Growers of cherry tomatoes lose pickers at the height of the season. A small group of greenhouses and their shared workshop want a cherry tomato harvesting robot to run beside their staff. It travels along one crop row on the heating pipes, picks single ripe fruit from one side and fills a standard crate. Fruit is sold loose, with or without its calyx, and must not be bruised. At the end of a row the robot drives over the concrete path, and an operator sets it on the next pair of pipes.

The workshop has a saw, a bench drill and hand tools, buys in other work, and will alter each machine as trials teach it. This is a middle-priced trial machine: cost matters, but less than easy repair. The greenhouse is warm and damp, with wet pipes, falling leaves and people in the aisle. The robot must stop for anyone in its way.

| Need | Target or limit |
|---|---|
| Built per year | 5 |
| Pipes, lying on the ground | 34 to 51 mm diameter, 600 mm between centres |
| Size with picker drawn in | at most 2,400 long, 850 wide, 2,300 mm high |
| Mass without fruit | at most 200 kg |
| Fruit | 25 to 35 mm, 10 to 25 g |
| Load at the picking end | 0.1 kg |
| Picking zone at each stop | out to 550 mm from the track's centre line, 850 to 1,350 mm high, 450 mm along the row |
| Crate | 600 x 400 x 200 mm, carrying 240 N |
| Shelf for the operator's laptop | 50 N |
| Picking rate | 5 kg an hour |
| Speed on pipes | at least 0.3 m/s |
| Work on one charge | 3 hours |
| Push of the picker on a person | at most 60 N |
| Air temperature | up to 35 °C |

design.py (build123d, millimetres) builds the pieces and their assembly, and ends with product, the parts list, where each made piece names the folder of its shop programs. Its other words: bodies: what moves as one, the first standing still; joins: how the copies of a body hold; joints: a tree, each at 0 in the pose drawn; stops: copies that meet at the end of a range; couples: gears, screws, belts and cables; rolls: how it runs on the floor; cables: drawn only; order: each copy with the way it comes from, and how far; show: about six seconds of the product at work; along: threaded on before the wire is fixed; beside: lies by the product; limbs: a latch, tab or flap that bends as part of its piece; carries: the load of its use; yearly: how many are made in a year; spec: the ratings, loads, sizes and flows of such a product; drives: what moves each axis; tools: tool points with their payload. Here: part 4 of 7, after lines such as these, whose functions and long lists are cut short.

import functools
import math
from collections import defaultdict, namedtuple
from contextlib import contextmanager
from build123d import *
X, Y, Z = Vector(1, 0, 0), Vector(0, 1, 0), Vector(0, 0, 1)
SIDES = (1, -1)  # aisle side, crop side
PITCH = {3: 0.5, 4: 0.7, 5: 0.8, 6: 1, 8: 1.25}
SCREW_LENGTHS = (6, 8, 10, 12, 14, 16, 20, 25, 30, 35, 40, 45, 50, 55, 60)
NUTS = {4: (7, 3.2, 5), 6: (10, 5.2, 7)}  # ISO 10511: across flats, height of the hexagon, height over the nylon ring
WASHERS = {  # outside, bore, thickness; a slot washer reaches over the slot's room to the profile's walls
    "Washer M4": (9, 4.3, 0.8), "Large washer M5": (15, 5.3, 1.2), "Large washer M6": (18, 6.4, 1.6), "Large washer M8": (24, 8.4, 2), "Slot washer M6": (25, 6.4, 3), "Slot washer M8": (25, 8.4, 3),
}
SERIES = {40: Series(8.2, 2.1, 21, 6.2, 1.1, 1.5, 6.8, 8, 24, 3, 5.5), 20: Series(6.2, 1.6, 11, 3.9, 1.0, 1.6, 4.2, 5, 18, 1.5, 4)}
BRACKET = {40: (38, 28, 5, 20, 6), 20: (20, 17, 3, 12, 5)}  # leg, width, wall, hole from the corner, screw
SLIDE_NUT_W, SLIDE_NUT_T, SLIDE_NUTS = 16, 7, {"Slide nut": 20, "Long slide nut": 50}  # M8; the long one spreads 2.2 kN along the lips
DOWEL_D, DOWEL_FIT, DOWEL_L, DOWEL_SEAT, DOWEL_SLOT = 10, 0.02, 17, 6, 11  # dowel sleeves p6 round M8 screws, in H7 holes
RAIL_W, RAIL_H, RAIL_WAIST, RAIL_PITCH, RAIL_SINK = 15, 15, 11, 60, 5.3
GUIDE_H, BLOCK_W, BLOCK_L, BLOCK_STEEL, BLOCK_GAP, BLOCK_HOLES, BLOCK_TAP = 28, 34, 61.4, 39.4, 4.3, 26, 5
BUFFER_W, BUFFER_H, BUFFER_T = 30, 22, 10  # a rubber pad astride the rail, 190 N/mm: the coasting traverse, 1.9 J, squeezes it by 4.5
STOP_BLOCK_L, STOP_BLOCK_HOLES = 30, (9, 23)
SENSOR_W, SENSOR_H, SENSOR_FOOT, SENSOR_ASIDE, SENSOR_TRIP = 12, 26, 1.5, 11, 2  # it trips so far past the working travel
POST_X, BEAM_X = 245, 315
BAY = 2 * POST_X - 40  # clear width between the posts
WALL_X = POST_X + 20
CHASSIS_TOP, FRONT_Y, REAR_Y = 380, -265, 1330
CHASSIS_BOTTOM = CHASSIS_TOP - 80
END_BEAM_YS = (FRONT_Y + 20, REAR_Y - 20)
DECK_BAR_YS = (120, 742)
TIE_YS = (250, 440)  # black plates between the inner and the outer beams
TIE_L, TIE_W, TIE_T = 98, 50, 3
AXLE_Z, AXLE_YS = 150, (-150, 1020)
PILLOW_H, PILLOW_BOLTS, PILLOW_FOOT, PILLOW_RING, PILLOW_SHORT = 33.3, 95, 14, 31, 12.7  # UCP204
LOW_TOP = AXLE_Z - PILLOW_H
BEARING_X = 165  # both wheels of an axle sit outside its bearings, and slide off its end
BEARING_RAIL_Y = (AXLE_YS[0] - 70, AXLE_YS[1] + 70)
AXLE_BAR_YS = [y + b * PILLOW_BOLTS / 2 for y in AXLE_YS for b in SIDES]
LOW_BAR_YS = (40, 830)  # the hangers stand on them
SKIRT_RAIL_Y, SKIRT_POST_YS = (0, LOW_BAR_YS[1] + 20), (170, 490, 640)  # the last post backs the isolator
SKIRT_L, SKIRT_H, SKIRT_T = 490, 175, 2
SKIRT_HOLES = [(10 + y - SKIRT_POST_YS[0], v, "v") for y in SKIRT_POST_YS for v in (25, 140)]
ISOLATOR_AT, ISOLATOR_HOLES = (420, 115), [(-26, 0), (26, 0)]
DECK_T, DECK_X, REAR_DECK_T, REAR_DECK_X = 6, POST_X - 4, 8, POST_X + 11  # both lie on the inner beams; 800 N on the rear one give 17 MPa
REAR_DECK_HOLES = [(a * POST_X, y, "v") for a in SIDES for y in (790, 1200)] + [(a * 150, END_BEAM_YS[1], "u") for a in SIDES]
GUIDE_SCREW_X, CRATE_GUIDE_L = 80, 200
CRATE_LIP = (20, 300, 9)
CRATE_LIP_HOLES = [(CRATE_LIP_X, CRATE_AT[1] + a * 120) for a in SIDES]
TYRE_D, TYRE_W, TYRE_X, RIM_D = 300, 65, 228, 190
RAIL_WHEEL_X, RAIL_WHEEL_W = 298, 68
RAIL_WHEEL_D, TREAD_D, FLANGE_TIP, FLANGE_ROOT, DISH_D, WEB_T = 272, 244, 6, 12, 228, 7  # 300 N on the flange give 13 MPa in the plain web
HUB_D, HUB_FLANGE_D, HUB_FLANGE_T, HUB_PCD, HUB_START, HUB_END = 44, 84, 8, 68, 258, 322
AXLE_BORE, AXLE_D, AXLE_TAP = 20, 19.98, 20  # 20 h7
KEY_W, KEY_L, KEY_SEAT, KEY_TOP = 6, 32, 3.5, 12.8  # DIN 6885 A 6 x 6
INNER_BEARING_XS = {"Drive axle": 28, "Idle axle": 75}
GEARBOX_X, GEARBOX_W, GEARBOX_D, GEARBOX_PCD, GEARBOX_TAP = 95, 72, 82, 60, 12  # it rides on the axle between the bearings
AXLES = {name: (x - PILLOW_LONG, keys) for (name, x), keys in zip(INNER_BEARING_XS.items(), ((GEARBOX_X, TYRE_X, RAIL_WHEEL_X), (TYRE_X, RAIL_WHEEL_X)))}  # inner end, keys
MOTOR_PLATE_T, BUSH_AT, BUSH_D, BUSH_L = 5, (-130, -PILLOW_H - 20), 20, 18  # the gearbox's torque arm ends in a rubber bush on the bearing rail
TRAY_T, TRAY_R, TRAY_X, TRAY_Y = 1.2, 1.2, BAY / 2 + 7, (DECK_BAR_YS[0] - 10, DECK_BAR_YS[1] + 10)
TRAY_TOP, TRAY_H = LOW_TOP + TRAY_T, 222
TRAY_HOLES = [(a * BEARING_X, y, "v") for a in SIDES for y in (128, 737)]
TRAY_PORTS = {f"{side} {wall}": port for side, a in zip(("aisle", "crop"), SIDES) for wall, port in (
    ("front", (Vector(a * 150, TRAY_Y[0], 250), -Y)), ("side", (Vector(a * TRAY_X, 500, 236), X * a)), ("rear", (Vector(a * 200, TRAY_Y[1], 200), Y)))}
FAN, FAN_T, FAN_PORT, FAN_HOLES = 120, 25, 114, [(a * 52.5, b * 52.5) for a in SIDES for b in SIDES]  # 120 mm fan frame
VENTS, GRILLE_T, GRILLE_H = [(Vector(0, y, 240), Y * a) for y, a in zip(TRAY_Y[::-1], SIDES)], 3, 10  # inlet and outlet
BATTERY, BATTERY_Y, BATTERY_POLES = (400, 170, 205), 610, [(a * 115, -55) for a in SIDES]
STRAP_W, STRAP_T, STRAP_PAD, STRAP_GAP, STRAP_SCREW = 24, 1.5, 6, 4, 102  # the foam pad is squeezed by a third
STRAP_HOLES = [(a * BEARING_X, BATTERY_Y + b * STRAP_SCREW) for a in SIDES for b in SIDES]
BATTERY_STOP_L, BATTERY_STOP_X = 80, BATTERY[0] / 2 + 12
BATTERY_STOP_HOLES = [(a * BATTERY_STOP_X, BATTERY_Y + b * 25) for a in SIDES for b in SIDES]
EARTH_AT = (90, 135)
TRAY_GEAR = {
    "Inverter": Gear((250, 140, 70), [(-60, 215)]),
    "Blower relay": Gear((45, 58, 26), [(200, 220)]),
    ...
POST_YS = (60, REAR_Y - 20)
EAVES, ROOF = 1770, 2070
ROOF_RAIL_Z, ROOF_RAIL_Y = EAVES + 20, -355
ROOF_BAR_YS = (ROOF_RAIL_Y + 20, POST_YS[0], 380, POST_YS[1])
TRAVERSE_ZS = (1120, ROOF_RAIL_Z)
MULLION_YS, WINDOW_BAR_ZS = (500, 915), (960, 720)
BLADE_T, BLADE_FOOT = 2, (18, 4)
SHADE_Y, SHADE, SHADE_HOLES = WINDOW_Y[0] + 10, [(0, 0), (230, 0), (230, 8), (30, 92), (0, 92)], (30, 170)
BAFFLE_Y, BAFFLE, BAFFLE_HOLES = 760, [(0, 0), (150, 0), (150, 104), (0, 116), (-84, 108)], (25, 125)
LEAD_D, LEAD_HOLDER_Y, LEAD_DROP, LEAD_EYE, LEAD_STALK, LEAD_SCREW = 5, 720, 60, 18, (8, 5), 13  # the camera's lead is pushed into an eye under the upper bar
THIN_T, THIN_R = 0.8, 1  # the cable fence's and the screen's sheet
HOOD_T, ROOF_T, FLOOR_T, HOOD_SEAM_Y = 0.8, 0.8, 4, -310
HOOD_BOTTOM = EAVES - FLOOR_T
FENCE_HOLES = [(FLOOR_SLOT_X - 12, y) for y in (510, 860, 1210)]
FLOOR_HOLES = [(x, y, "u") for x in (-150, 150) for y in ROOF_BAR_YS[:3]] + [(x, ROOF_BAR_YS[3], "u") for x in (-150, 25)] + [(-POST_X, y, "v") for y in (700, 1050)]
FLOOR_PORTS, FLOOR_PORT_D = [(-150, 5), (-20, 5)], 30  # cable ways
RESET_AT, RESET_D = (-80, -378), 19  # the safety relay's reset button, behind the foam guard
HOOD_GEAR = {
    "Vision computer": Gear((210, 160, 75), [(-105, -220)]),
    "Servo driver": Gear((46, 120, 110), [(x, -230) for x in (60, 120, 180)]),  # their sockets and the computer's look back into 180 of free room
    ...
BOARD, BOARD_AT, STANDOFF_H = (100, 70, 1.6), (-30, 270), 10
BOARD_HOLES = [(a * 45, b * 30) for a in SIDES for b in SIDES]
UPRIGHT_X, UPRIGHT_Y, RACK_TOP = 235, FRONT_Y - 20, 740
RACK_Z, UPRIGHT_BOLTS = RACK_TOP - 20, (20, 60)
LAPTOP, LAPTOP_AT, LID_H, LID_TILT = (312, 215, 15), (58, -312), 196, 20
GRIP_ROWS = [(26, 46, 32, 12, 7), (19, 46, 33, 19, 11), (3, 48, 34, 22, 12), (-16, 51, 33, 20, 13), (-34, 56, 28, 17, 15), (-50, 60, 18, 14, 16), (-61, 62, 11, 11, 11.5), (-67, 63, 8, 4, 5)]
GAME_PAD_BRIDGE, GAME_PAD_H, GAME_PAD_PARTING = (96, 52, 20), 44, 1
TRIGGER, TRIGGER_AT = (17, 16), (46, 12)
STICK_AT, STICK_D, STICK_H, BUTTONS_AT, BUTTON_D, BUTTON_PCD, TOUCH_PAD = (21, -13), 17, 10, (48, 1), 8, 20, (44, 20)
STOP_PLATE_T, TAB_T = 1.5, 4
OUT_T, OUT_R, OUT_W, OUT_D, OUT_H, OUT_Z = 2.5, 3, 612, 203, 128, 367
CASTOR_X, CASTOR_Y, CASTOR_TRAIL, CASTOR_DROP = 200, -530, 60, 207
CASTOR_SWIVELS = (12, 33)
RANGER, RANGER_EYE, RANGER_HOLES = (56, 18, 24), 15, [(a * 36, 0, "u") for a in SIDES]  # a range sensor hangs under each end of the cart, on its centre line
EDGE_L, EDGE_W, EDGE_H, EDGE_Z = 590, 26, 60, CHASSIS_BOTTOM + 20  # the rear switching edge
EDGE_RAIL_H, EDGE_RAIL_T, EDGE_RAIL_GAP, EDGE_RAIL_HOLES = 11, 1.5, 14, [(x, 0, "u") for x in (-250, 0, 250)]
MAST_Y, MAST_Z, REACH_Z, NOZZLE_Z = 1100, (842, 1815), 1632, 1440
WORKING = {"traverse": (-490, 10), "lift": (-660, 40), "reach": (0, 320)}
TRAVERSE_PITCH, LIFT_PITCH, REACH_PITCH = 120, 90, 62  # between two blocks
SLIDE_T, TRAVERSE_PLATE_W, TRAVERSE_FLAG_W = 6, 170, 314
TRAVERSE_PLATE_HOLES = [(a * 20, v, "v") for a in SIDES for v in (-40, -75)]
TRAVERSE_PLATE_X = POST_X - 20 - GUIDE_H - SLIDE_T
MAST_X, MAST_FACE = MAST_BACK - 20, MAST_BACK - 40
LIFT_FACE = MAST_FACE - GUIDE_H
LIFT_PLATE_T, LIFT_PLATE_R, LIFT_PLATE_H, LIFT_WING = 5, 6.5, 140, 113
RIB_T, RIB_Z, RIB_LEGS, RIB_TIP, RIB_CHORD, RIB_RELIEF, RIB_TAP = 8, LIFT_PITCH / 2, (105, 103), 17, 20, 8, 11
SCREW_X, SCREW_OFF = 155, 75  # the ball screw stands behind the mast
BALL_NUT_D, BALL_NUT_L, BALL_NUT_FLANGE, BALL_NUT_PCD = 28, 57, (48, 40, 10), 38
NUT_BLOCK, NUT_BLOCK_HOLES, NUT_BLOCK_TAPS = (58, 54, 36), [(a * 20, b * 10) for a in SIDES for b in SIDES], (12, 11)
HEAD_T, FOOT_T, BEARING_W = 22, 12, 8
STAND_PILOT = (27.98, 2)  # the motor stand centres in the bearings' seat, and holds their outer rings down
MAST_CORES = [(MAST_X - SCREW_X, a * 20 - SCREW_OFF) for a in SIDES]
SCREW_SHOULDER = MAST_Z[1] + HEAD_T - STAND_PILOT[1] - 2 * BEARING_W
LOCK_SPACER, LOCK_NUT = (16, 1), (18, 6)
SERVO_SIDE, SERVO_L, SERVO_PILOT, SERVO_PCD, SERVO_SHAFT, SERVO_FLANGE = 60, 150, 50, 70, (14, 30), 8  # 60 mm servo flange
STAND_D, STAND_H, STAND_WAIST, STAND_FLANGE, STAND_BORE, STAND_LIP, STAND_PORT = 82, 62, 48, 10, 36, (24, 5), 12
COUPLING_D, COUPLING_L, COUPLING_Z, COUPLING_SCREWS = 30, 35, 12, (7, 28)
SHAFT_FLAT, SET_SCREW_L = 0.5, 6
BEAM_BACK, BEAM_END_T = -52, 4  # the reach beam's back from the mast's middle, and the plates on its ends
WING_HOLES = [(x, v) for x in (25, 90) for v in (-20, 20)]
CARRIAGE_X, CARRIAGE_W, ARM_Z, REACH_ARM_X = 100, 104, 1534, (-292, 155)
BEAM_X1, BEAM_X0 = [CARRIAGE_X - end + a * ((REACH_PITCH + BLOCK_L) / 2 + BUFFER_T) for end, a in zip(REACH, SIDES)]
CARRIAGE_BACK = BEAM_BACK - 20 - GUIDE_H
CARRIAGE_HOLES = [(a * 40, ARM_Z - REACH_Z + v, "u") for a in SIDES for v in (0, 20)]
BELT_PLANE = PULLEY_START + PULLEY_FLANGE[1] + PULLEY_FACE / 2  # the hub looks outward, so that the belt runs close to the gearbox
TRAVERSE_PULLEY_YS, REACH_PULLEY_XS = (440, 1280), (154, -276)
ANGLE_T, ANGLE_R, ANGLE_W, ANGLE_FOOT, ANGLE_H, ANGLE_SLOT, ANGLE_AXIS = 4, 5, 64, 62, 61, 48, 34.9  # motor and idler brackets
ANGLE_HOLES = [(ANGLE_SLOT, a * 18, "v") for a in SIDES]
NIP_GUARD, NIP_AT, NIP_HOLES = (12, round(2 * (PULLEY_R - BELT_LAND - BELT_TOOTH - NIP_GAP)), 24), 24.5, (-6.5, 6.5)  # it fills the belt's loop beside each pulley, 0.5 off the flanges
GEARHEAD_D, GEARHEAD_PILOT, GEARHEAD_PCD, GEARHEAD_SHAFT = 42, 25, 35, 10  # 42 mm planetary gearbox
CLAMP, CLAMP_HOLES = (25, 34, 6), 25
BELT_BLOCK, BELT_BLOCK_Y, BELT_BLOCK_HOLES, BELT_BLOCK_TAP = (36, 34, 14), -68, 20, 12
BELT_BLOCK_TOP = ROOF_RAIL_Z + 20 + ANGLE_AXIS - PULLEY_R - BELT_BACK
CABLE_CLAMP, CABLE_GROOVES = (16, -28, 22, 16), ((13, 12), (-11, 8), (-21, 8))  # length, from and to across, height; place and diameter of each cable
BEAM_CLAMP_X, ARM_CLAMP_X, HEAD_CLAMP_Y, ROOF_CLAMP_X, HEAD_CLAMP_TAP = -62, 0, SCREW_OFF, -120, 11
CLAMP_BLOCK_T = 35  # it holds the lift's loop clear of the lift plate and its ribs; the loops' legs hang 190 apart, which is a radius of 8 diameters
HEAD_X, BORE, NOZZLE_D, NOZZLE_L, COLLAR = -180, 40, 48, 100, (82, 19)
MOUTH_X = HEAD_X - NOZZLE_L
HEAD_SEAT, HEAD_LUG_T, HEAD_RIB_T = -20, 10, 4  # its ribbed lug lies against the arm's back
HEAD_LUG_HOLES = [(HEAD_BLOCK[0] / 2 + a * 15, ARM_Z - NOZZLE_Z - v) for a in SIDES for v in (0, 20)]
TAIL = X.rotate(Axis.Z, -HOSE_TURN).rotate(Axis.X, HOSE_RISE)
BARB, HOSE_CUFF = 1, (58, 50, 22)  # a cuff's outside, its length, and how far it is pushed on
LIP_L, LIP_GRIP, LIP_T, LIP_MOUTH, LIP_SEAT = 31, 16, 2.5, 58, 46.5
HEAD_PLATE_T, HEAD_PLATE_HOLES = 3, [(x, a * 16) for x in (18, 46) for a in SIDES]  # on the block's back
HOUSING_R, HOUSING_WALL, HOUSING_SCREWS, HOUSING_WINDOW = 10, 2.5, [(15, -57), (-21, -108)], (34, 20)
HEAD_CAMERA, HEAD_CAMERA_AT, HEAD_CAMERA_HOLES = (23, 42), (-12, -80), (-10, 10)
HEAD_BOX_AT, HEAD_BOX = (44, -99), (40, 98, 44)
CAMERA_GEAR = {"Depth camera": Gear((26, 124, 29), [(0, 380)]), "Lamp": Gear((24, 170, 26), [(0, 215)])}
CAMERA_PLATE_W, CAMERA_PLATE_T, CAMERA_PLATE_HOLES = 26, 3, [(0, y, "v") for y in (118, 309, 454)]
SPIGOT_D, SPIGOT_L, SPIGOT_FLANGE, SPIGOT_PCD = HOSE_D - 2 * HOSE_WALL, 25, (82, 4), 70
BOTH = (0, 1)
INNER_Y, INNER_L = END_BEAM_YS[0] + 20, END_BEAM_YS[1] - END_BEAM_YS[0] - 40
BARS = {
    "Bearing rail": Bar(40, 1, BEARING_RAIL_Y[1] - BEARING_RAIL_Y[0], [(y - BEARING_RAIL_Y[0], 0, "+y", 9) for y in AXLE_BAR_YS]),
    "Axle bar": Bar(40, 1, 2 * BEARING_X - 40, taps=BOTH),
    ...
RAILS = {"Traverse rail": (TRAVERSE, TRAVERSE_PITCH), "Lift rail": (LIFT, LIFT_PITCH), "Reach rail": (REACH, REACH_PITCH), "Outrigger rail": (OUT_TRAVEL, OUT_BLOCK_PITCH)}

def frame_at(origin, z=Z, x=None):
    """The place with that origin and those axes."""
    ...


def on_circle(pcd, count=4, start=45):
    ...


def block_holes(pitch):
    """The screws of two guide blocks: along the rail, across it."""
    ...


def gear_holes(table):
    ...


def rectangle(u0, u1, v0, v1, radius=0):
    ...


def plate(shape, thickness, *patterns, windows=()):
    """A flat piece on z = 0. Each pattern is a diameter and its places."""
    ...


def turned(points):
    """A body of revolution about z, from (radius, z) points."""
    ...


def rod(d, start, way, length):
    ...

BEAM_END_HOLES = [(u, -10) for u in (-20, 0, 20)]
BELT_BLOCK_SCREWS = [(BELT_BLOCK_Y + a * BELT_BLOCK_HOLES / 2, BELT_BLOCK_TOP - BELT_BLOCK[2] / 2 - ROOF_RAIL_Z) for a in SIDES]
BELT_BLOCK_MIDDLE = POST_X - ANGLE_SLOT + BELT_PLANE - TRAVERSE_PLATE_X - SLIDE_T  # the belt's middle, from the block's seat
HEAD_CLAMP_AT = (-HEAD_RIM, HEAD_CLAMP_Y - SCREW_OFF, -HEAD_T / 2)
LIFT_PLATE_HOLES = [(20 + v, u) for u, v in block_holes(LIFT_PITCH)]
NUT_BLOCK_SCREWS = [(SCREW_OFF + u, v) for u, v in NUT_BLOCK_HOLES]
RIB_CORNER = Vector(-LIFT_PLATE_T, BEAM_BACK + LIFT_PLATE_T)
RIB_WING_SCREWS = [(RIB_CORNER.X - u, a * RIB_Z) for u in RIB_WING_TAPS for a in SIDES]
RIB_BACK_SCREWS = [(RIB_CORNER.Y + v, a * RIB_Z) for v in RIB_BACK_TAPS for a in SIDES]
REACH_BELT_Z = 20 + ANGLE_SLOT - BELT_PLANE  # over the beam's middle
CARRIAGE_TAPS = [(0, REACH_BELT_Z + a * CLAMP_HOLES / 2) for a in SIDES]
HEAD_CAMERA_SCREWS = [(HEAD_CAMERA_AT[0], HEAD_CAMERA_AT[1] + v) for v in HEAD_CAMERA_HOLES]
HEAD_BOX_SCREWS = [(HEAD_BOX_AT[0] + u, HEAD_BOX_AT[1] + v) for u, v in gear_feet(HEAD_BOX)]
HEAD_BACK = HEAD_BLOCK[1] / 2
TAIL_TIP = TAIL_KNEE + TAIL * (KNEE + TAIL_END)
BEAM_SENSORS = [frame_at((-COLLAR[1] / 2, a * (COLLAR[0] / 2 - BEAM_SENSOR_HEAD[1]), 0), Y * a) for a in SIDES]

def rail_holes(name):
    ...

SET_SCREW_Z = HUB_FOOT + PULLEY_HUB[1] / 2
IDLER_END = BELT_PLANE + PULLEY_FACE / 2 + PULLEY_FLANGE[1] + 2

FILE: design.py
def make_laptop():
    w, d, h = LAPTOP
    with BuildPart() as base:
        with BuildSketch():
            RectangleRounded(w, d, 7)
        extrude(amount=h)
        with BuildSketch(Plane.XY.offset(h)):
            with Locations((0, 32)):
                with GridLocations(19.5, 19, 14, 6):
                    Rectangle(15.5, 15)
        extrude(amount=2)
        with Locations((-15, -68, h)):  # touch pad
            Box(105, 58, 1.2, mode=Mode.SUBTRACT)
        add(rod(12, (-w / 2 + 20, d / 2 - 6, h), X, w - 40))
    return base.part


def make_laptop_lid():
    """About its hinge: it rises along y, and its screen looks toward +z."""
    w = LAPTOP[0]
    with BuildPart() as lid:
        extrude(rectangle(-w / 2, w / 2, 6, LID_H, 5), amount=3, both=True)
        with BuildSketch(Plane.XY.offset(3)):
            add(rectangle(4.5 - w / 2, w / 2 - 4.5, 18.5, LID_H - 5.5))
        extrude(amount=-1, mode=Mode.SUBTRACT)
    return lid.part


def make_laptop_screen():
    return plate(rectangle(6 - LAPTOP[0] / 2, LAPTOP[0] / 2 - 6, 20, LID_H - 7), 1)


@functools.cache
def game_pad_form():
    """A thin bridge between two grips that arch down to the shelf."""
    w, d, h = GAME_PAD_BRIDGE
    with BuildPart(mode=Mode.PRIVATE) as form:
        with BuildSketch(Plane.YZ):
            add(rectangle(-2 - d / 2, d / 2 - 2, GAME_PAD_H - h, GAME_PAD_H, 7))
        extrude(amount=w / 2, both=True)
        for a in SIDES:
            for y, x, z, across, up in GRIP_ROWS:
                with BuildSketch(Plane.XZ.offset(-y)):
                    with Locations((a * x, z)):
                        Ellipse(across, up, rotation=90 - 90 * a)
            loft()
        split(bisect_by=Plane.XY, keep=Keep.TOP)
    return form.part


def under_parting():
    """All that lies under the joint of the controller's shells."""
    line = [(y, z + GAME_PAD_PARTING) for y, _, z, _, _ in GRIP_ROWS]
    (rear, high), (front, low) = line[0], line[-1]
    with BuildPart(mode=Mode.PRIVATE) as below:
        with BuildSketch(Plane.YZ):
            with BuildLine():
                joint = Spline((rear + 2, high), *line[1:-1], (front - 2, low))
                Polyline(joint @ 1, (front - 2, -1), (rear + 2, -1), joint @ 0)
            make_face()
        extrude(amount=GAME_PAD_BRIDGE[0], both=True)
    return below.part


def make_game_pad():
    """The upper shell. Its buttons and touch pad are drawn as one with it."""
    with BuildPart() as shell:
        add(game_pad_form())
        add(under_parting(), mode=Mode.SUBTRACT)
        with BuildSketch(Plane.XY.offset(GAME_PAD_H - 4)):
            with Locations(*[(a * BUTTONS_AT[0] + u, BUTTONS_AT[1] + v) for a in SIDES for u, v in on_circle(BUTTON_PCD, start=0)]):
                Circle(BUTTON_D / 2)
        extrude(amount=7)
        with BuildSketch(Plane.XY.offset(GAME_PAD_H)):
            with Locations((0, 6)):
                RectangleRounded(*TOUCH_PAD, 3)
        extrude(amount=1)
    return shell.part


def make_game_pad_base():
    """The lower shell, with the two triggers that it lies on."""
    with BuildPart() as shell:
        add(game_pad_form())
        add(under_parting(), mode=Mode.INTERSECT)
        with BuildSketch(Plane.XY.offset(GAME_PAD_H - GAME_PAD_BRIDGE[2] + 3)):
            with Locations(*[(a * TRIGGER_AT[0], TRIGGER_AT[1]) for a in SIDES]):
                RectangleRounded(*TRIGGER, 6)
        extrude(amount=GAME_PAD_BRIDGE[2] - GAME_PAD_H - 3, taper=7)
    return shell.part


def make_game_pad_stick():
    r = STICK_D / 2
    return turned([(0, 0), (r - 1, 0), (r - 3, 3), (3.5, 4), (3.5, STICK_H - 4), (r, STICK_H - 3), (r, STICK_H - 1), (r - 1.5, STICK_H), (0, STICK_H - 0.6)])


# ================================================================ the layout: every copy, in the order of assembly
PLACES, BODIES, JOINS, ORDER, SCREWS, STOPS, LIMITS = defaultdict(list), defaultdict(list), [], [], {}, [], {}
benches, carriers = [ORDER], ["frame"]


def xyz(point):
    return [round(c, 3) + 0 for c in Vector(point)]


def ways_of(place):
    plane = Plane(place)
    return plane.x_dir, plane.y_dir, plane.z_dir


def point_on(place, u, v, w=0):
    return (place * Pos(u, v, w)).position


def copy(name, place, body=None):
    PLACES[name].append(place if isinstance(place, Location) else Pos(place))
    label = f"{name}-{len(PLACES[name])}"
    BODIES[body or carriers[-1]].append(label)
    return label


def step(labels, way, travel, **more):
    benches[-1].append({"put": list(labels), "from": xyz(way.normalized()), "travel": round(travel), **more})
    return labels


def put(name, places, way, travel=50):
    """Copies of one piece that go on in one step."""
    return step([copy(name, place) for place in places], way, travel)


def put_one(name, place, way, travel=50):
    return put(name, [place], way, travel)[0]


def join(kind, first, *others):
    JOINS.extend([first, other, kind] for other in others)


@contextmanager
def on_body(name):
    carriers.append(name)
    yield
    carriers.pop()


@contextmanager
def bench(name, way=None, travel=None, path=None):
    """What the block puts together is built aside, and then brought in as one."""
    benches.append([])
    yield
    steps = benches.pop()
    benches[-1].append({"group": name, "steps": steps})
    if path:
        benches[-1].append({"put": ["@" + name], "path": [xyz(move) for move in path]})
    else:
        step(["@" + name], way, travel)


def washers(name, seats, out):
    """Lays washers on the seats, and gives the seats on top of them."""
    put(name, [frame_at(seat, out) for seat in seats], out, 10)
    return [Vector(seat) + out * WASHERS[name][2] for seat in seats]


def screws(seats, out, d, least, kind="Button screw", clear=10):
    """Screws of the next stock length, with their heads on the seats. They are set with medium thread locker, unless they have a lock nut or touch clear plastic, which it crazes."""
    length = next(n for n in SCREW_LENGTHS if n >= least - 0.01)
    name = f"{kind} M{d}x{length}"
    SCREWS[name] = (kind, d, length)
    return put(name, [frame_at(seat, out) for seat in seats], out, length + clear)


def screws_in(place, holes, level, d, least, kind="Button screw", under=False):
    """Screws through the holes of a piece, with their heads at that level of it."""
    return screws([point_on(place, *hole[:2], level) for hole in holes], ways_of(place)[2] * (-1 if under else 1), d, least, kind)


def hammer_nuts(spots, out, d, size, travel=8):
    """Each spot is a point on a profile's face and the way that its slot runs."""
    for at, slot in spots:
        nut = copy(f"Hammer nut {size} M{d}", frame_at(Vector(at) - out * SERIES[size].lip, out, slot))
        step([nut], out, travel, turn={"at": xyz(at), "axis": xyz(out), "angle": 90})


@contextmanager
def bolted(spots, out, grip, d, size=40, kind="Button screw", clear=10, nut_travel=8):
    """Hammer nuts go into the slots, then what the block puts on, then the screws."""
    hammer_nuts(spots, out, d, size, nut_travel)
    yield
    screws([Vector(at) + out * grip for at, _ in spots], out, d, grip + SERIES[size].grip, kind, clear)


@contextmanager
def hung(name, spots, out, grip, d, size, *way, **path):
    """A group that brings its own hammer nuts to a plate that is already there, and is screwed on through it."""
    with bench(name, *way, **path):
        yield
        hammer_nuts(spots, out, d, size)
    screws([Vector(at) + out * grip for at, _ in spots], out, d, grip + SERIES[size].grip)


def bolted_plate(place, holes, t, d, size=40, under=False, clear=10):
    """The same for a flat piece with its table of holes: under, if the profile lies on its upper face."""
    u, v, normal = ways_of(place)
    return bolted([(point_on(place, a, b, t * under), u if slot == "u" else v) for a, b, slot in holes], -normal if under else normal, t, d, size, clear=clear)


def mount(name, place, holes, t, d, size=40, under=False, travel=30):
    with bolted_plate(place, holes, t, d, size, under):
        return put_one(name, place, ways_of(place)[2] * (-1 if under else 1), travel)


def bracket(corner, a, b, size=40, series=None, slots=None):
    """A corner bracket with its legs along a and b; series and slots are those of the profile under each leg."""
    leg, _, wall, hole, d = BRACKET[size]
    series, slots, corner = series or (size, size), slots or (a, b), Vector(corner)
    with bolted([(corner + a * hole, slots[0])], b, wall, min(d, 5) if series[0] == 20 else d, series[0], clear=leg - wall, nut_travel=hole):
        with bolted([(corner + b * hole, slots[1])], a, wall, min(d, 5) if series[1] == 20 else d, series[1], clear=leg - wall):
            put_one(f"Corner bracket {size}", frame_at(corner, b, a), a + b, 12)


@contextmanager
def bolted_through(spots, out, through=40, d=6):
    """Through a profile that the block puts on, into hammer nuts; the washers span its slot."""
    washer = {5: "Large washer M5", 6: "Slot washer M6"}[d]
    with bolted(spots, out, through + WASHERS[washer][2], d):
        yield
        washers(washer, [Vector(at) + out * through for at, _ in spots], out)


def slide_nuts(name, spots, out, way, travel):
    """They run in along their slots, under the spots on a 40 profile's face."""
    put(name, [frame_at(at - out * (SERIES[40].lip + SLIDE_NUT_T), out, way) for at in spots], way, travel)


def through_bolts(seats, out, d, grip, aside=None):
    """Screws from behind, and their lock nuts on the seats; aside: the side that the nuts are brought in from, where a pipe leans over them."""
    screws([Vector(seat) - out * grip for seat in seats], -out, d, grip + NUTS[d][2] + PITCH[d])
    nuts = [copy(f"Nut M{d}", frame_at(seat, out)) for seat in seats]
    if aside:
        benches[-1].append({"put": nuts, "path": [xyz(out * 10), xyz(aside * 50)]})
    else:
        step(nuts, out, 18)


def cable_clamp(place, least):
    put_one("Cable clamp", place, ways_of(place)[2], 20)
    screws_in(place, [(0, 0)], CABLE_CLAMP[3], 5, CABLE_CLAMP[3] + least)


def slot_clamp(place, size):
    hammer_nuts([(place.position, X)], ways_of(place)[2], 5, size)
    cable_clamp(place, SERIES[size].grip)


def core_screws(seats, out, through, d):
    """Through one profile into the tapped core of another. The seats are on its far face; an M8 goes down its stepped hole to the core, an M5 has a washer that spans the slot."""
    if d == 8:
        sink = through / 2 - SERIES[40].floor
        return screws([Vector(seat) - out * sink for seat in seats], out, d, through - sink + 18, "Cap screw", sink + 10)
    return screws(washers("Large washer M5", seats, out), out, d, through + 15)


def end_cap(bar, name, end):
    """Plugs the start (0) or the end (1) of that copy of a bar. Its ribbed pins are drawn plain."""
    place, cut = PLACES[name][int(bar.rsplit("-", 1)[1]) - 1], BARS[name]
    cells, _, along = ways_of(place)
    out = along if end else -along
    join("press", bar, put_one(f"End cap {cut.size}x{cut.size * cut.cells}", frame_at(point_on(place, 0, 0, end * cut.length), out, cells), out, 10))


def mount_gear(table, level, t, parts=None):
    """Bought boxes on a sheet whose top is at that level, screwed from below; parts: what comes with a box."""
    for name, gear in table.items():
        step([copy(part, (x, y, level)) for x, y in gear.places for part in (name, *(parts or {}).get(name, ()))], Z, 30)
    screws([(x, y, level - t) for x, y in gear_holes(table)], -Z, 4, t + 5)


def guide(name, joint, origin, out, along, size, block_body, rail_moves=False):
    """A rail on a profile's slot with its two blocks, and a stop with a buffer at each end; origin lies under the blocks' middle."""
    (low, high), pitch = RAILS[name]
    origin, ahead = Vector(origin), -along if rail_moves else along
    middle = origin + ahead * ((low + high) / 2)
    with bolted([(middle + along * u, along) for u in rail_holes(name)], out, RAIL_H - RAIL_SINK, 4, size, "Cap screw"):
        put_one(name, frame_at(middle, out, along), out, 20)
    with on_body(block_body):
        blocks = [put_one("Guide block", frame_at(origin + ahead * (a * pitch / 2), out, along), -ahead, (1 + a) * pitch / 2 - low + BLOCK_L + BUFFER_T + 2) for a in SIDES]
    for block, end, a in zip(blocks, (high, low), SIDES):
        way = ahead * a
        face = origin + ahead * end + way * ((pitch + BLOCK_L) / 2 + BUFFER_T)
        across = frame_at(face, way, out.cross(way))
        if size == 20:  # the rail is as long as its beam, and the stops are plates on the beam's ends
            stop = put_one("Beam end", across, way, 10)
            screws_in(across, BEAM_END_HOLES, BEAM_END_T, 5, BEAM_END_T + 10)
        else:
            with bolted([(face + way * u, along) for u in STOP_BLOCK_HOLES], out, BUFFER_H, 6):
                stop = put_one("Stop block", frame_at(face, out, way), out, 20)
        buffer = put_one("Buffer", across * Pos(0, 0, -BUFFER_T), out, 25)
        join("glue", stop, buffer)
        STOPS.append({"joint": joint, "at": end, "between": [block, buffer]})


def limit_sensors(axis, origin, out, along, aside, flag, size):
    """One just past each end of the working travel, under the edge of the plate that reaches so far from its middle; aside: from the slot to their bodies."""
    spots = [(Vector(origin) + along * (end + a * (flag + SENSOR_TRIP)), along) for end, a in zip(WORKING[axis], (-1, 1))]
    LIMITS[axis] = [frame_at(at, out, aside.cross(out)) for at, _ in spots]
    with bolted(spots, out, SENSOR_FOOT, 4, size, clear=SENSOR_H):
        put("Limit sensor", LIMITS[axis], out, 30)


def belt_drive(axis, motor, idler, under, size, sockets):
    """Motor and idler on their brackets, and the belt between them; under, if the profile lies inside the brackets; sockets: the way that the motor's look."""
    for name, place, other in (("Motor bracket", motor, idler), ("Idler bracket", idler, motor)):
        shaft_way, _, up = ways_of(place)
        shaft = frame_at(point_on(place, 0, 0, ANGLE_AXIS), shaft_way, up)
        with bolted_plate(place, ANGLE_HOLES, ANGLE_T, 5, size, under), bench(f"{axis} {name.lower()}", -shaft_way if under else up, 70):
            put_one(name, place, up)
            guard = frame_at(point_on(shaft, 0, 0, ANGLE_T) + (other.position - place.position).normalized() * NIP_AT, shaft_way, up)
            with bench(f"{axis} {name.lower()} guard", shaft_way, 10):
                join("press", put_one("Nip guard", guard, shaft_way), *put("Insert", [frame_at(point_on(guard, v, 0), -shaft_way) for v in NIP_HOLES], -shaft_way, 10))
            screws_in(guard, [(v, 0) for v in NIP_HOLES], -ANGLE_T, 4, ANGLE_T + 6, under=True)
            if place is motor:
                step([copy("Belt servo", frame_at(shaft.position, shaft_way, sockets)), copy("Belt servo shaft", shaft, axis + " pulley")], -shaft_way, 40)
                screws_in(shaft, on_circle(GEARHEAD_PCD), ANGLE_T, 4, ANGLE_T + 6)
                with on_body(axis + " pulley"):
                    put_one("Pulley", shaft, shaft_way, 30)
                    put_one("Set screw", frame_at(point_on(shaft, GEARHEAD_SHAFT / 2 - SHAFT_FLAT + SET_SCREW_L, 0, SET_SCREW_Z), up), up, 10)
            else:
                step([copy("Idler sleeve", shaft), copy("Idler", shaft, axis + " idler")], shaft_way, 20)
                screws_in(shaft, [(0, 0)], 0, 6, IDLER_END + NUTS[6][2] + PITCH[6], under=True)
                put_one("Nut M6", shaft * Pos(0, 0, IDLER_END), shaft_way, 12)
    start, end = [point_on(place, BELT_PLANE, 0, ANGLE_AXIS) for place in (motor, idler)]
    # The strands' 280 N put 4.8 N m on the gearbox, which bears 7.8.
    # The belt is looped on with the idler's bracket slack; a spring balance draws that to 280 N while its screws are tightened
    benches[-1].append({"put": [copy(axis.capitalize() + " belt", frame_at(start, shaft_way, (end - start).normalized()))], "in_place": "wound"})


# ---------------------------------------------------------------- lower frame and battery tray
WHEELS = {f"{end} {side} wheel": (a, y, shaft) for end, y, shaft in zip(("front", "rear"), AXLE_YS, ("Idle axle", "Drive axle")) for side, a in zip(("aisle", "crop"), SIDES)}


def pillow_bolts(x, y):
    return [Vector(x, y + b * PILLOW_BOLTS / 2, LOW_TOP) for b in SIDES]


def lay_lower_frame():
    rail_z = LOW_TOP - 20
    put("Axle bar", [frame_at((20 - BEARING_X, y, rail_z), X) for y in AXLE_BAR_YS], Z)
    for a, y, shaft in WHEELS.values():
        slide_nuts("Slide nut", pillow_bolts(a * INNER_BEARING_XS[shaft], y), Z, X * a, 140)
    for a in SIDES:
        put_one("Bearing rail", frame_at((a * BEARING_X, BEARING_RAIL_Y[0], rail_z), Y, Z * a), X * a)
        core_screws([(a * (BEARING_X + 20), y, rail_z) for y in AXLE_BAR_YS], X * a, 40, 8)
    with bolted_through([((a * BEARING_X, y, LOW_TOP), Y) for a in SIDES for y in LOW_BAR_YS], Z):
        bars = put("Low bar", [frame_at((-BEAM_X - 20, y, LOW_TOP + 20), X, Z) for y in LOW_BAR_YS], Z)
    with bolted_through([((a * BEAM_X, y, LOW_TOP), X) for a in SIDES for y in LOW_BAR_YS], -Z, 40, 5):
        rails = put("Skirt rail", [frame_at((a * BEAM_X, SKIRT_RAIL_Y[0], rail_z), Y, Z) for a in SIDES], -Z)
    for bar, rail in zip(bars, rails):
        for end in BOTH:
            end_cap(bar, "Low bar", end)
            end_cap(rail, "Skirt rail", end)


def lay_tray():
    tray = Pos(0, 0, LOW_TOP)
    hammer_nuts([((x, y, LOW_TOP), Y) for x, y in STRAP_HOLES], Z, 6, 40)
    with bolted_plate(tray, TRAY_HOLES, TRAY_T, 6), bench("power tray", Z, 250):
        tub = put_one("Tray", tray, Z)
        for at, out in TRAY_PORTS.values():
            join("press", tub, put_one("Grommet", frame_at(at, out), out, 10))
        for (at, out), fan in zip(VENTS, (FAN_T, 0)):
            wall = frame_at(at - out * TRAY_T, -out)
            put_one("Filter grille", frame_at(at, out), out, 10)
            if fan:
                put_one("Tub fan", wall, -out, 10)
            through_bolts([point_on(wall, u, v, fan) for u, v in FAN_HOLES], -out, 4, GRILLE_T + TRAY_T + fan)
        mount_gear(TRAY_GEAR, TRAY_TOP, TRAY_T)
        through_bolts([(*EARTH_AT, TRAY_TOP)], Z, 6, TRAY_T)
        for a in SIDES:
            with hung(f"battery stop {a:+}", [((x, y, TRAY_TOP), Y) for x, y in BATTERY_STOP_HOLES if a * x > 0], -Z, TRAY_T, 5, 20, Z, TRAY_H):
                put_one("Battery stop", frame_at((a * BATTERY_STOP_X, BATTERY_Y - BATTERY_STOP_L / 2, TRAY_TOP + 10), Y), Z)


def lay_battery():
    """It goes in through the hatch of the finished chassis, as it does when it is changed."""
    put_one("Battery", (0, BATTERY_Y, TRAY_TOP), Z, 300)
    for a in SIDES:
        with bench(f"battery strap {a:+}", Z, 300):
            strap = put_one("Battery strap", (a * BEARING_X, BATTERY_Y, TRAY_TOP), Z)
            join("glue", strap, put_one("Battery pad", (a * BEARING_X, BATTERY_Y, TRAY_TOP + BATTERY[2] + STRAP_GAP - STRAP_PAD), -Z))
    screws([(x, y, TRAY_TOP + STRAP_T) for x, y in STRAP_HOLES], Z, 6, TRAY_T + STRAP_T + SERIES[40].grip)
    with bench("hatch", Z, 30):
        deck = put_one("Deck", (0, 0, CHASSIS_TOP), Z)
        put_one("Crate lip", (0, 0, CHASSIS_TOP + DECK_T), Z)
        through_bolts([(x, y, CHASSIS_TOP) for x, y in CRATE_LIP_HOLES], -Z, 4, DECK_T + CRATE_LIP[2])
    join("rests", deck, "Inner beam-1", "Crop inner beam-1", "Deck bar-1", "Deck bar-2")


# ---------------------------------------------------------------- axles
def lay_axle(body, a, y, shaft):
    out, (start, keys) = X * a, AXLES[shaft]

    def at(x):
        return frame_at((a * x, y, AXLE_Z), out, Z)

    def slide_on(x, *parts):
        step([copy(*part) for part in parts], out, HUB_END - x + 70)

    def key(x):
        put_one("Key", frame_at((a * x, y, AXLE_Z + AXLE_BORE / 2 - KEY_SEAT), Z, X), Z, 10)

    def end_washer(x, way):
        screws(washers("Large washer M8", [(a * x, y, AXLE_Z)], way), way, 8, 16)

    def bearing(x):
        slide_on(x, ("Pillow block", at(x), "frame"), ("Pillow ring", at(x)))

    inner, driven = INNER_BEARING_XS[shaft], GEARBOX_X in keys
    bush = frame_at((a * (BEARING_X - 20), y + BUSH_AT[0], AXLE_Z + BUSH_AT[1]), -out)
    slide_nuts("Slide nut", pillow_bolts(a * BEARING_X, y), Z, Y if y > 0 else -Y, 140)
    if driven:
        hammer_nuts([(bush.position, Y)], -out, 6, 40)
    with bench(body, Z, 300), on_body(body):
        put_one(shaft, at(start), Z)
        end_washer(start, -out)
        bearing(inner)
        if driven:
            key(GEARBOX_X)
            slide_on(GEARBOX_X, ("Wheel gearmotor", (a * GEARBOX_X, y, AXLE_Z), "frame"), ("Gearmotor sleeve", at(GEARBOX_X)))
            with on_body("frame"):
                face = GEARBOX_X + GEARBOX_W / 2
                arm = put_one("Motor plate", frame_at((a * face - MOTOR_PLATE_T * (a < 0), y, AXLE_Z), X, Y), out, HUB_END - face)
                screws([(a * (face + MOTOR_PLATE_T), y + u, AXLE_Z + v) for u, v in on_circle(GEARBOX_PCD)], out, 6, MOTOR_PLATE_T + 9)
                join("press", arm, step([copy("Bush", bush), copy("Bush sleeve", bush)], out, 20)[0])
        else:
            slide_on(inner, ("Axle spacer", at(inner + PILLOW_SHORT)))
        bearing(BEARING_X)
        key(TYRE_X)
        slide_on(TYRE_X, ("Tyre rim", at(TYRE_X)), ("Tyre", at(TYRE_X)))
        key(RAIL_WHEEL_X)
        slide_on(RAIL_WHEEL_X, ("Wheel hub", at(RAIL_WHEEL_X - WEB_T / 2)))
        slide_on(RAIL_WHEEL_X, ("Rail wheel", at(RAIL_WHEEL_X)))
        screws(washers("Large washer M6", [point_on(at(RAIL_WHEEL_X), u, v, WEB_T / 2) for u, v in on_circle(HUB_PCD)], out), out, 6, WEB_T + HUB_FLANGE_T)
        end_washer(HUB_END, out)
    put("Flange bolt", washers("Slot washer M8", [bolt + Z * PILLOW_FOOT for x in (inner, BEARING_X) for bolt in pillow_bolts(a * x, y)], Z), Z, 30)
    if driven:
        screws_in(bush, [(0, 0)], BUSH_L, 6, BUSH_L + SERIES[40].grip)


def lay_wheels():
    for body, wheel in WHEELS.items():
        lay_axle(body, *wheel)


# ---------------------------------------------------------------- upper chassis
REAR_EDGE, REAR_RANGER = frame_at((0, REAR_Y, EDGE_Z), Y, X), frame_at((0, END_BEAM_YS[1], CHASSIS_BOTTOM), -Z, X)


def lay_side(a):
    """Hangers, skirt posts and skirt, under one side of the upper chassis."""
    under = CHASSIS_TOP - 40
    put("Hanger", [(a * POST_X, y, LOW_TOP + 40) for y in LOW_BAR_YS], -Z)
    core_screws([(a * POST_X, y, CHASSIS_TOP) for y in LOW_BAR_YS], Z, 40, 8)
    for y, b in zip(LOW_BAR_YS, (-1, 1)):
        bracket((a * POST_X, y + b * 20, under), Y * b, -Z)
    put("Skirt post", [(a * BEAM_X, y, LOW_TOP) for y in SKIRT_POST_YS], -Z)
    for y in SKIRT_POST_YS:
        bracket((a * BEAM_X, y + 10, CHASSIS_BOTTOM), Y, -Z, 20, (40, 20))
    skirt = frame_at((a * (BEAM_X - 10) - SKIRT_T * (a > 0), SKIRT_POST_YS[0] - 10, LOW_TOP + 4), X, Y)
    mount("Skirt", skirt, SKIRT_HOLES, SKIRT_T, 5, 20, under=a > 0)
    seat = skirt * Pos(*ISOLATOR_AT, SKIRT_T * (a < 0))
    put_one("Isolator" if a > 0 else "Charge socket", seat, -X * a, 30)
    screws_in(seat, ISOLATOR_HOLES, a * SKIRT_T, 4, SKIRT_T + 6, under=a < 0)


def lay_chassis():
    top, middle = CHASSIS_TOP - 20, CHASSIS_TOP - 40
    with bench("upper chassis", Z, 240):
        put("Deck bar", [frame_at((-BAY / 2, y, top), X) for y in DECK_BAR_YS], Z)
        for name, a in zip(("Inner beam", "Crop inner beam"), SIDES):
            put_one(name, frame_at((a * POST_X, INNER_Y, top), Y, Z), Z)
        put("Mullion", [(POST_X, y, CHASSIS_TOP) for y in MULLION_YS], Z)
        core_screws([(POST_X, y, middle) for y in MULLION_YS], -Z, 40, 8)
        put("End beam", [frame_at((20 - BEAM_X, y, middle), X, Z) for y in END_BEAM_YS], Z, 90)
        for a in SIDES:
            slide_nuts("Long slide nut", [Vector(a * UPRIGHT_X, FRONT_Y, CHASSIS_BOTTOM + z) for z in UPRIGHT_BOLTS], -Y, X * a, 90)
            core_screws([(a * WALL_X, y, top) for y in DECK_BAR_YS], X * a, 40, 8)
            for y, b in zip(END_BEAM_YS, SIDES):
                bracket((a * POST_X, y + b * 20, middle), Y * b, -Z, slots=(Y, X))
            beam = put_one("Outer beam", frame_at((a * BEAM_X, FRONT_Y, middle), Y, Z * a), X * a)
            core_screws([(a * (BEAM_X + 20), y, middle + b * 20) for y in END_BEAM_YS for b in SIDES], X * a, 40, 8)
            for end in BOTH:
                end_cap(beam, "Outer beam", end)
            for y in TIE_YS:
                mount("Beam tie", Pos(a * (BEAM_X + POST_X) / 2, y, CHASSIS_TOP), [(b * (BEAM_X - POST_X) / 2, 0, "v") for b in SIDES], TIE_T, 6)
            lay_side(a)
    core_screws([(a * BEAM_X, y, LOW_TOP - 40) for a in SIDES for y in SKIRT_POST_YS], -Z, 40, 5)
    core_screws([(a * POST_X, y, LOW_TOP) for a in SIDES for y in LOW_BAR_YS], -Z, 40, 8)
    with bolted_through([((a * GUIDE_SCREW_X, y, CHASSIS_TOP), X) for a in SIDES for y in DECK_BAR_YS], Z, 20, 5):
        put("Crate guide", [frame_at((-CRATE_GUIDE_L / 2, y, CHASSIS_TOP + 10), X, Z) for y in DECK_BAR_YS], Z)
    mount("Rear deck", Pos(0, 0, CHASSIS_TOP), REAR_DECK_HOLES, REAR_DECK_T, 6)
    mount("Edge rail", REAR_EDGE, EDGE_RAIL_HOLES, EDGE_RAIL_T, 5)
    put_one("Switching edge", REAR_EDGE, X, EDGE_L + 50)
    mount("Range sensor", REAR_RANGER, RANGER_HOLES, TAB_T, 5)


# ---------------------------------------------------------------- posts and roof
CAMERA_PLATE = frame_at((POST_X, 0, TRAVERSE_ZS[0] - 20), -Z, -X)
LEAD_HOLDER = frame_at((POST_X, LEAD_HOLDER_Y, WINDOW_BAR_ZS[0] - 10), -Z, Y)


def lay_posts():
    put("Post", [(a * POST_X, y, CHASSIS_TOP) for y in POST_YS for a in SIDES], Z)
    for a in SIDES:
        for b in SIDES:
            bracket((a * POST_X, POST_YS[0] + b * 20, CHASSIS_TOP), Y * b, Z)
        bracket((a * POST_X, POST_YS[1] - 20, CHASSIS_TOP), -Y, Z)
        bracket((a * BAY / 2, POST_YS[1], CHASSIS_TOP), -X * a, Z)
    put("Window bar", [frame_at((POST_X, MULLION_YS[0] + 20, z), Y, Z) for z in WINDOW_BAR_ZS], X)
    for z in WINDOW_BAR_ZS:
        for y, b in zip(MULLION_YS, SIDES):
            bracket((POST_X, y + b * 20, z - 10), Y * b, -Z, 20, (20, 40))
    for name, y, z, holes, a in zip(("Camera shade", "Fruit baffle"), (SHADE_Y, BAFFLE_Y), WINDOW_BAR_ZS, (SHADE_HOLES, BAFFLE_HOLES), SIDES):
        with bolted([((POST_X, y + a * u, z + a * 10), Y) for u in holes], Z * a, BLADE_FOOT[1], 4, 20):
            put_one(name, frame_at((POST_X + 10, y, z + a * 10), X, Y * a), X, 30)
    mount("Lead holder", LEAD_HOLDER, [(LEAD_SCREW, 0, "u")], BLADE_FOOT[1], 4, 20)
    put_one("Traverse beam", frame_at((POST_X, POST_YS[0] + 20, TRAVERSE_ZS[0]), Y, Z), X)
    core_screws([(POST_X, y, TRAVERSE_ZS[0] + 20) for y in MULLION_YS], Z, 40, 8)
    for y, b in zip(POST_YS, SIDES):
        bracket((POST_X, y + b * 20, TRAVERSE_ZS[0] + 20), Y * b, Z)
    with bolted_plate(CAMERA_PLATE, CAMERA_PLATE_HOLES, CAMERA_PLATE_T, 5, clear=30), bench("camera and lamp", -Z, 20):
        put_one("Camera plate", CAMERA_PLATE, -Z)
        for name, gear in CAMERA_GEAR.items():
            put_one(name, frame_at(point_on(CAMERA_PLATE, *gear.places[0], CAMERA_PLATE_T), -Z, X), -Z, 30)
        screws_in(CAMERA_PLATE, gear_holes(CAMERA_GEAR), 0, 4, CAMERA_PLATE_T + 5, under=True)


def lay_roof():
    floor = Pos(0, 0, HOOD_BOTTOM)
    with bench("roof frame", Z, 60):
        put("Roof bar", [frame_at((-BAY / 2, y, ROOF_RAIL_Z), X) for y in ROOF_BAR_YS], Z)
        for a in SIDES:  # the screws' heads run into the rail's slot, and are drawn tight through its key holes
            screws([(a * (BAY / 2 + SERIES[40].lip), y, ROOF_RAIL_Z) for y in ROOF_BAR_YS], X * a, 8, 20)
            put_one("Roof rail", frame_at((a * POST_X, ROOF_RAIL_Y, ROOF_RAIL_Z), Y, Z), Y, BARS["Roof rail"].length)
        with bolted_plate(floor, FLOOR_HOLES, FLOOR_T, 6, under=True), bench("hood floor", -Z, 130):
            join("press", put_one("Hood floor", floor, Z), *put("Grommet", [(x, y, EAVES) for x, y in FLOOR_PORTS], Z, 10))
            put_one("Reset button", frame_at((*RESET_AT, HOOD_BOTTOM), -Z), -Z, 35)
            put_one("Reset nut", (*RESET_AT, EAVES), Z, 30)
            mount_gear(HOOD_GEAR, EAVES, FLOOR_T)
            put_one("Cable fence", (0, 0, EAVES), Z)
            through_bolts([(x, y, HOOD_BOTTOM) for x, y in FENCE_HOLES], -Z, 4, FLOOR_T + THIN_T)
            board = Pos(*BOARD_AT, EAVES + STANDOFF_H)
            put("Standoff", [board * Pos(u, v, -STANDOFF_H) for u, v in BOARD_HOLES], Z, 10)
            screws_in(board, BOARD_HOLES, -STANDOFF_H - FLOOR_T, 3, FLOOR_T + 4, under=True)
            put_one("IO board", board, Z, 10)
            screws_in(board, BOARD_HOLES, BOARD[2], 3, BOARD[2] + 4)
    for a in SIDES:
        for y in POST_YS:
            bracket((a * BAY / 2, y, EAVES), -X * a, -Z)
            bracket((a * POST_X, y - 20, EAVES), -Y, -Z)


# ---------------------------------------------------------------- picker
SCREW_AT = Vector(SCREW_X, MAST_Y + SCREW_OFF)
NOZZLE_Y = MAST_Y + CARRIAGE_BACK + 20 - HEAD_SEAT
HEAD = Vector(HEAD_X, NOZZLE_Y, NOZZLE_Z)

TRAVERSE_BRACKETS = [Pos(POST_X - ANGLE_SLOT, y, ROOF_RAIL_Z + 20) for y in TRAVERSE_PULLEY_YS]
REACH_BRACKETS = [frame_at((x, MAST_Y + BEAM_BACK + ANGLE_T, REACH_Z + 20 + ANGLE_SLOT), -Y, -Z) for x in REACH_PULLEY_XS]
BEAM_CLAMP = frame_at((BEAM_CLAMP_X, MAST_Y + BEAM_BACK, REACH_Z), Y, Z)
ARM_CLAMP = frame_at((ARM_CLAMP_X, MAST_Y + CARRIAGE_BACK, ARM_Z - 20), -Y, Z)
HEAD_CLAMP = frame_at(SCREW_AT + Vector(HEAD_CLAMP_AT) + Vector(-CLAMP_BLOCK_T, 0, MAST_Z[1] + HEAD_T), -X, Z)
ROOF_CLAMP = frame_at((ROOF_CLAMP_X, ROOF_BAR_YS[2], ROOF_RAIL_Z + 20), Z, Y)


def hose_end(pipe, tip, way):
    """A cuff on a pipe's tip, and the trumpet over it."""
    _, length, grip = HOSE_CUFF
    cuff = put_one("Hose cuff", frame_at(tip - way * grip, way), way, 30)
    join("press", cuff, pipe, put_one("Hose guide", frame_at(tip + way * (length - grip), way), way, 30))


def inserts(piece, seats, out):
    join("press", piece, *put("Insert", [frame_at(seat, out) for seat in seats], out, 10))


def lay_head_plate():
    place = frame_at(HEAD + Y * (HEAD_BACK + HEAD_PLATE_T), -Y, X)
    with bench("head plate", Y, 60):
        put_one("Head plate", place, Y)
        put_one("Head camera", place * Pos(*HEAD_CAMERA_AT, HEAD_PLATE_T), -Y)
        put_one("Head box", place * Pos(*HEAD_BOX_AT, HEAD_PLATE_T), -Y)
        with bench("camera housing", -Y, 50):
            inserts(put_one("Camera housing", HEAD, -Y), [point_on(place, u, v, HEAD_PLATE_T) for u, v in HOUSING_SCREWS], Y)
        screws_in(place, HOUSING_SCREWS + HEAD_CAMERA_SCREWS + HEAD_BOX_SCREWS, 0, 4, HEAD_PLATE_T + 6, under=True)
    screws_in(place, HEAD_PLATE_HOLES, 0, 4, HEAD_PLATE_T + 6, under=True)


def lay_head():
    spots, face = [(HEAD + Vector(x, HEAD_SEAT, z), X) for x, z in HEAD_LUG_HOLES], [HEAD + Vector(0, y, z) for y, z in on_circle(SPIGOT_PCD)]
    with bolted(spots, Y, HEAD_LUG_T + WASHERS["Large washer M5"][2], 5, 20):
        with bench("suction head", Y, 90):
            block = put_one("Head block", HEAD, Z)
            inserts(block, face, -X)
            inserts(block, [HEAD + Vector(x, HEAD_BACK, z) for x, z in HEAD_PLATE_HOLES], Y)
            nozzle = put_one("Nozzle", HEAD, -X, 20)
            screws([seat - X * COLLAR[1] for seat in face], -X, 4, COLLAR[1] + 6)
            for place in BEAM_SENSORS:
                join("glue", nozzle, put_one("Beam sensor", Pos(HEAD) * place, ways_of(place)[2], 25))
            join("press", nozzle, put_one("Lip", frame_at((MOUTH_X + LIP_GRIP, NOZZLE_Y, NOZZLE_Z), -X), -X, 20))
            lay_head_plate()
            hose_end(block, HEAD + TAIL_TIP, TAIL)
        washers("Large washer M5", [at + Y * HEAD_LUG_T for at, _ in spots], Y)


def lay_reach():
    face = MAST_Y + BEAM_BACK - 20
    put_one("Reach beam", frame_at((BEAM_X0, face + 10, REACH_Z), X, Z), Z)
    limit_sensors("reach", (CARRIAGE_X, face, REACH_Z - 20), -Y, -X, -Z, CARRIAGE_W / 2, 20)
    guide("Reach rail", "reach", (CARRIAGE_X, face, REACH_Z), -Y, -X, 20, "reach")
    belt_drive("reach", *REACH_BRACKETS, True, 20, -X)  # along the beam, where the plugs have room all through the traverse
    with on_body("reach"):
        carriage = frame_at((CARRIAGE_X, MAST_Y + CARRIAGE_BACK, REACH_Z), -Y, X)
        put_one("Reach carriage", carriage, -Y)
        screws_in(carriage, block_holes(REACH_PITCH), SLIDE_T, 4, SLIDE_T + 4)
        put_one("Belt clamp", frame_at(point_on(carriage, 0, REACH_BELT_Z), Y, X), Y, 8)
        screws_in(carriage, CARRIAGE_TAPS, -CLAMP[2], 4, CLAMP[2] + SLIDE_T, under=True)
        with hung("arm", [(point_on(carriage, u, v), X) for u, v, _ in CARRIAGE_HOLES], -Y, SLIDE_T, 5, 20, Y, 90):
            end_cap(put_one("Reach arm", frame_at((REACH_ARM_X[0], MAST_Y + CARRIAGE_BACK + 10, ARM_Z), X, Z), Z), "Reach arm", 0)
        slot_clamp(ARM_CLAMP, 20)
    slot_clamp(BEAM_CLAMP, 20)


def lay_mast():
    mast = put_one("Mast", frame_at((MAST_X, MAST_Y, MAST_Z[0]), Z, Y), Z)
    guide("Lift rail", "lift", (MAST_FACE, MAST_Y + 20, REACH_Z), -X, Z, 40, "lift")
    limit_sensors("lift", (MAST_FACE, MAST_Y - 20, REACH_Z), -X, Z, Y, LIFT_PLATE_H / 2, 40)
    foot, head, nut = [Pos(SCREW_AT + Z * z) for z in (MAST_Z[0], MAST_Z[1] + HEAD_T, REACH_Z - NUT_BLOCK[2] / 2)]

    def bearing(size, z, way):
        return step([copy(f"Bearing {size} outer", SCREW_AT + Z * z, "traverse"), copy(f"Bearing {size} inner", SCREW_AT + Z * z, "lift screw")], way, 50)[1]

    for z, way in zip(MAST_Z, (-Z, Z)):  # they set both bearing seats parallel to the rail
        join("press", mast, *put("Dowel sleeve", [frame_at(SCREW_AT + Vector(u, v, z) - way * DOWEL_SEAT, way) for u, v in MAST_CORES], way, 15))
    put_one("Screw foot", foot, -Z)
    screws_in(foot, MAST_CORES, -FOOT_T, 8, FOOT_T + 18, under=True)
    with bench("ball screw", path=[Z * 15, Y * 60]), on_body("lift"):
        step([copy("Ball screw", SCREW_AT + Z * SCREW_SHOULDER, "lift screw"), copy("Ball nut", nut)], Z, 50)
        join("press", "Ball screw-1", bearing(6000, MAST_Z[0] - BEARING_W, -Z))
        put_one("Nut block", nut, Z, 270)
        screws_in(nut, on_circle(BALL_NUT_PCD), -BALL_NUT_FLANGE[2], 5, BALL_NUT_FLANGE[2] + 10, "Cap screw", under=True)
    put_one("Screw head", head, Z, 60)
    screws_in(head, MAST_CORES, 0, 8, HEAD_T + 18)
    for k in range(2):
        bearing(6001, SCREW_SHOULDER + k * BEARING_W, Z)
    with on_body("lift screw"):
        put_one("Lock spacer", head * Pos(0, 0, -STAND_PILOT[1]), Z, 30)
        put_one("Lock nut", head * Pos(0, 0, LOCK_SPACER[1] - STAND_PILOT[1]), Z, 30)
    put_one("Motor stand", head, Z, 60)
    screws_in(head, on_circle(SERVO_PCD), -HEAD_T, 5, HEAD_T + 8, "Cap screw", under=True)
    coupling, servo = head * Pos(0, 0, COUPLING_Z), head * Pos(0, 0, STAND_H)
    step([copy("Coupling", coupling, "lift screw")], Z, 60)
    step([copy("Lift servo", servo), copy("Lift servo shaft", servo, "lift screw")], Z, 40)
    screws_in(servo, on_circle(SERVO_PCD), SERVO_FLANGE, 5, SERVO_FLANGE + 8, "Cap screw")
    with on_body("lift screw"):
        put("Set screw", [frame_at(point_on(coupling, SHAFT_FLAT - d / 2 - SET_SCREW_L, 0, z), -X) for d, z in zip((10, SERVO_SHAFT[0]), COUPLING_SCREWS)], -X, 45)
    with on_body("lift"):
        angle = Vector(LIFT_FACE, MAST_Y, REACH_Z)
        with bench("lift plate", -X, 50):
            put_one("Lift plate", angle, -X)
            put("Lift rib", [angle + RIB_CORNER + Z * (a * RIB_Z - RIB_T / 2) for a in SIDES], Y - X, 20)
            screws([angle + Vector(0, y, z) for y, z in RIB_BACK_SCREWS], X, 4, LIFT_PLATE_T + 9)
            screws([angle + Vector(x, BEAM_BACK, z) for x, z in RIB_WING_SCREWS], -Y, 4, LIFT_PLATE_T + 9)
        on_blocks, on_nut = [[(LIFT_FACE - LIFT_PLATE_T, MAST_Y + u, REACH_Z + v) for u, v in holes] for holes in (LIFT_PLATE_HOLES, NUT_BLOCK_SCREWS)]
        screws(washers("Washer M4", on_blocks, -X), -X, 4, LIFT_PLATE_T + 4)  # the washers keep the tips off the holes' floors
        screws(on_nut, -X, 5, LIFT_PLATE_T + 9)
        with hung("reach unit", [((x, MAST_Y + BEAM_BACK, REACH_Z + v), X) for x, v in WING_HOLES], Y, LIFT_PLATE_T, 5, 20, -Y, 60):
            lay_reach()


def lay_picker():
    plates = [frame_at((TRAVERSE_PLATE_X, MAST_Y, z), X, Y) for z in TRAVERSE_ZS]
    for z in TRAVERSE_ZS:
        guide("Traverse rail", "traverse", (BAY / 2, MAST_Y, z), -X, Y, 40, "traverse")
    limit_sensors("traverse", (BAY / 2, MAST_Y, TRAVERSE_ZS[0]), -X, Y, -Z, TRAVERSE_FLAG_W / 2, 40)
    with on_body("traverse"):
        for name, place in zip(("Lower traverse plate", "Upper traverse plate"), plates):
            put_one(name, place, -X)
            screws_in(place, block_holes(TRAVERSE_PITCH), 0, 4, SLIDE_T + 4, under=True)
        block = Pos(TRAVERSE_PLATE_X + SLIDE_T, MAST_Y + BELT_BLOCK_Y, BELT_BLOCK_TOP)
        put_one("Belt block", block, Z, 20)
        screws_in(plates[1], BELT_BLOCK_SCREWS, 0, 4, SLIDE_T + 10, under=True)
    belt_drive("traverse", *TRAVERSE_BRACKETS, False, 40, Z)
    with on_body("traverse"):
        clamp = frame_at(point_on(block, BELT_BLOCK_MIDDLE, 0), Z, Y)
        put_one("Belt clamp", clamp, Z, 8)
        screws_in(clamp, [(0, a * CLAMP_HOLES / 2) for a in SIDES], CLAMP[2], 4, CLAMP[2] + 8)
        spots = [(point_on(place, u, v), Z) for place in plates for u, v, _ in TRAVERSE_PLATE_HOLES]
        with bench("mast", path=[-X * 15, -Z * 300, -X * 500]):
            lay_mast()
            hammer_nuts(spots, X, 6, 40)
        screws([at + X * SLIDE_T for at, _ in spots], X, 6, SLIDE_T + SERIES[40].grip)
        put_one("Clamp block", HEAD_CLAMP * Pos(0, 0, -CLAMP_BLOCK_T), -X, 20)
        cable_clamp(HEAD_CLAMP, CLAMP_BLOCK_T + 8)
    slot_clamp(ROOF_CLAMP, 40)
    with on_body("reach"):
        lay_head()


# ---------------------------------------------------------------- outrigger
CASTORS = {f"{side} castor": Pos(a * CASTOR_X, CASTOR_Y, OUT_Z) * Rot(0, 0, turn) for side, a, turn in zip(("aisle", "crop"), SIDES, CASTOR_SWIVELS)}
CASTOR_AXLE = frame_at((0, -CASTOR_TRAIL, -CASTOR_DROP), X)
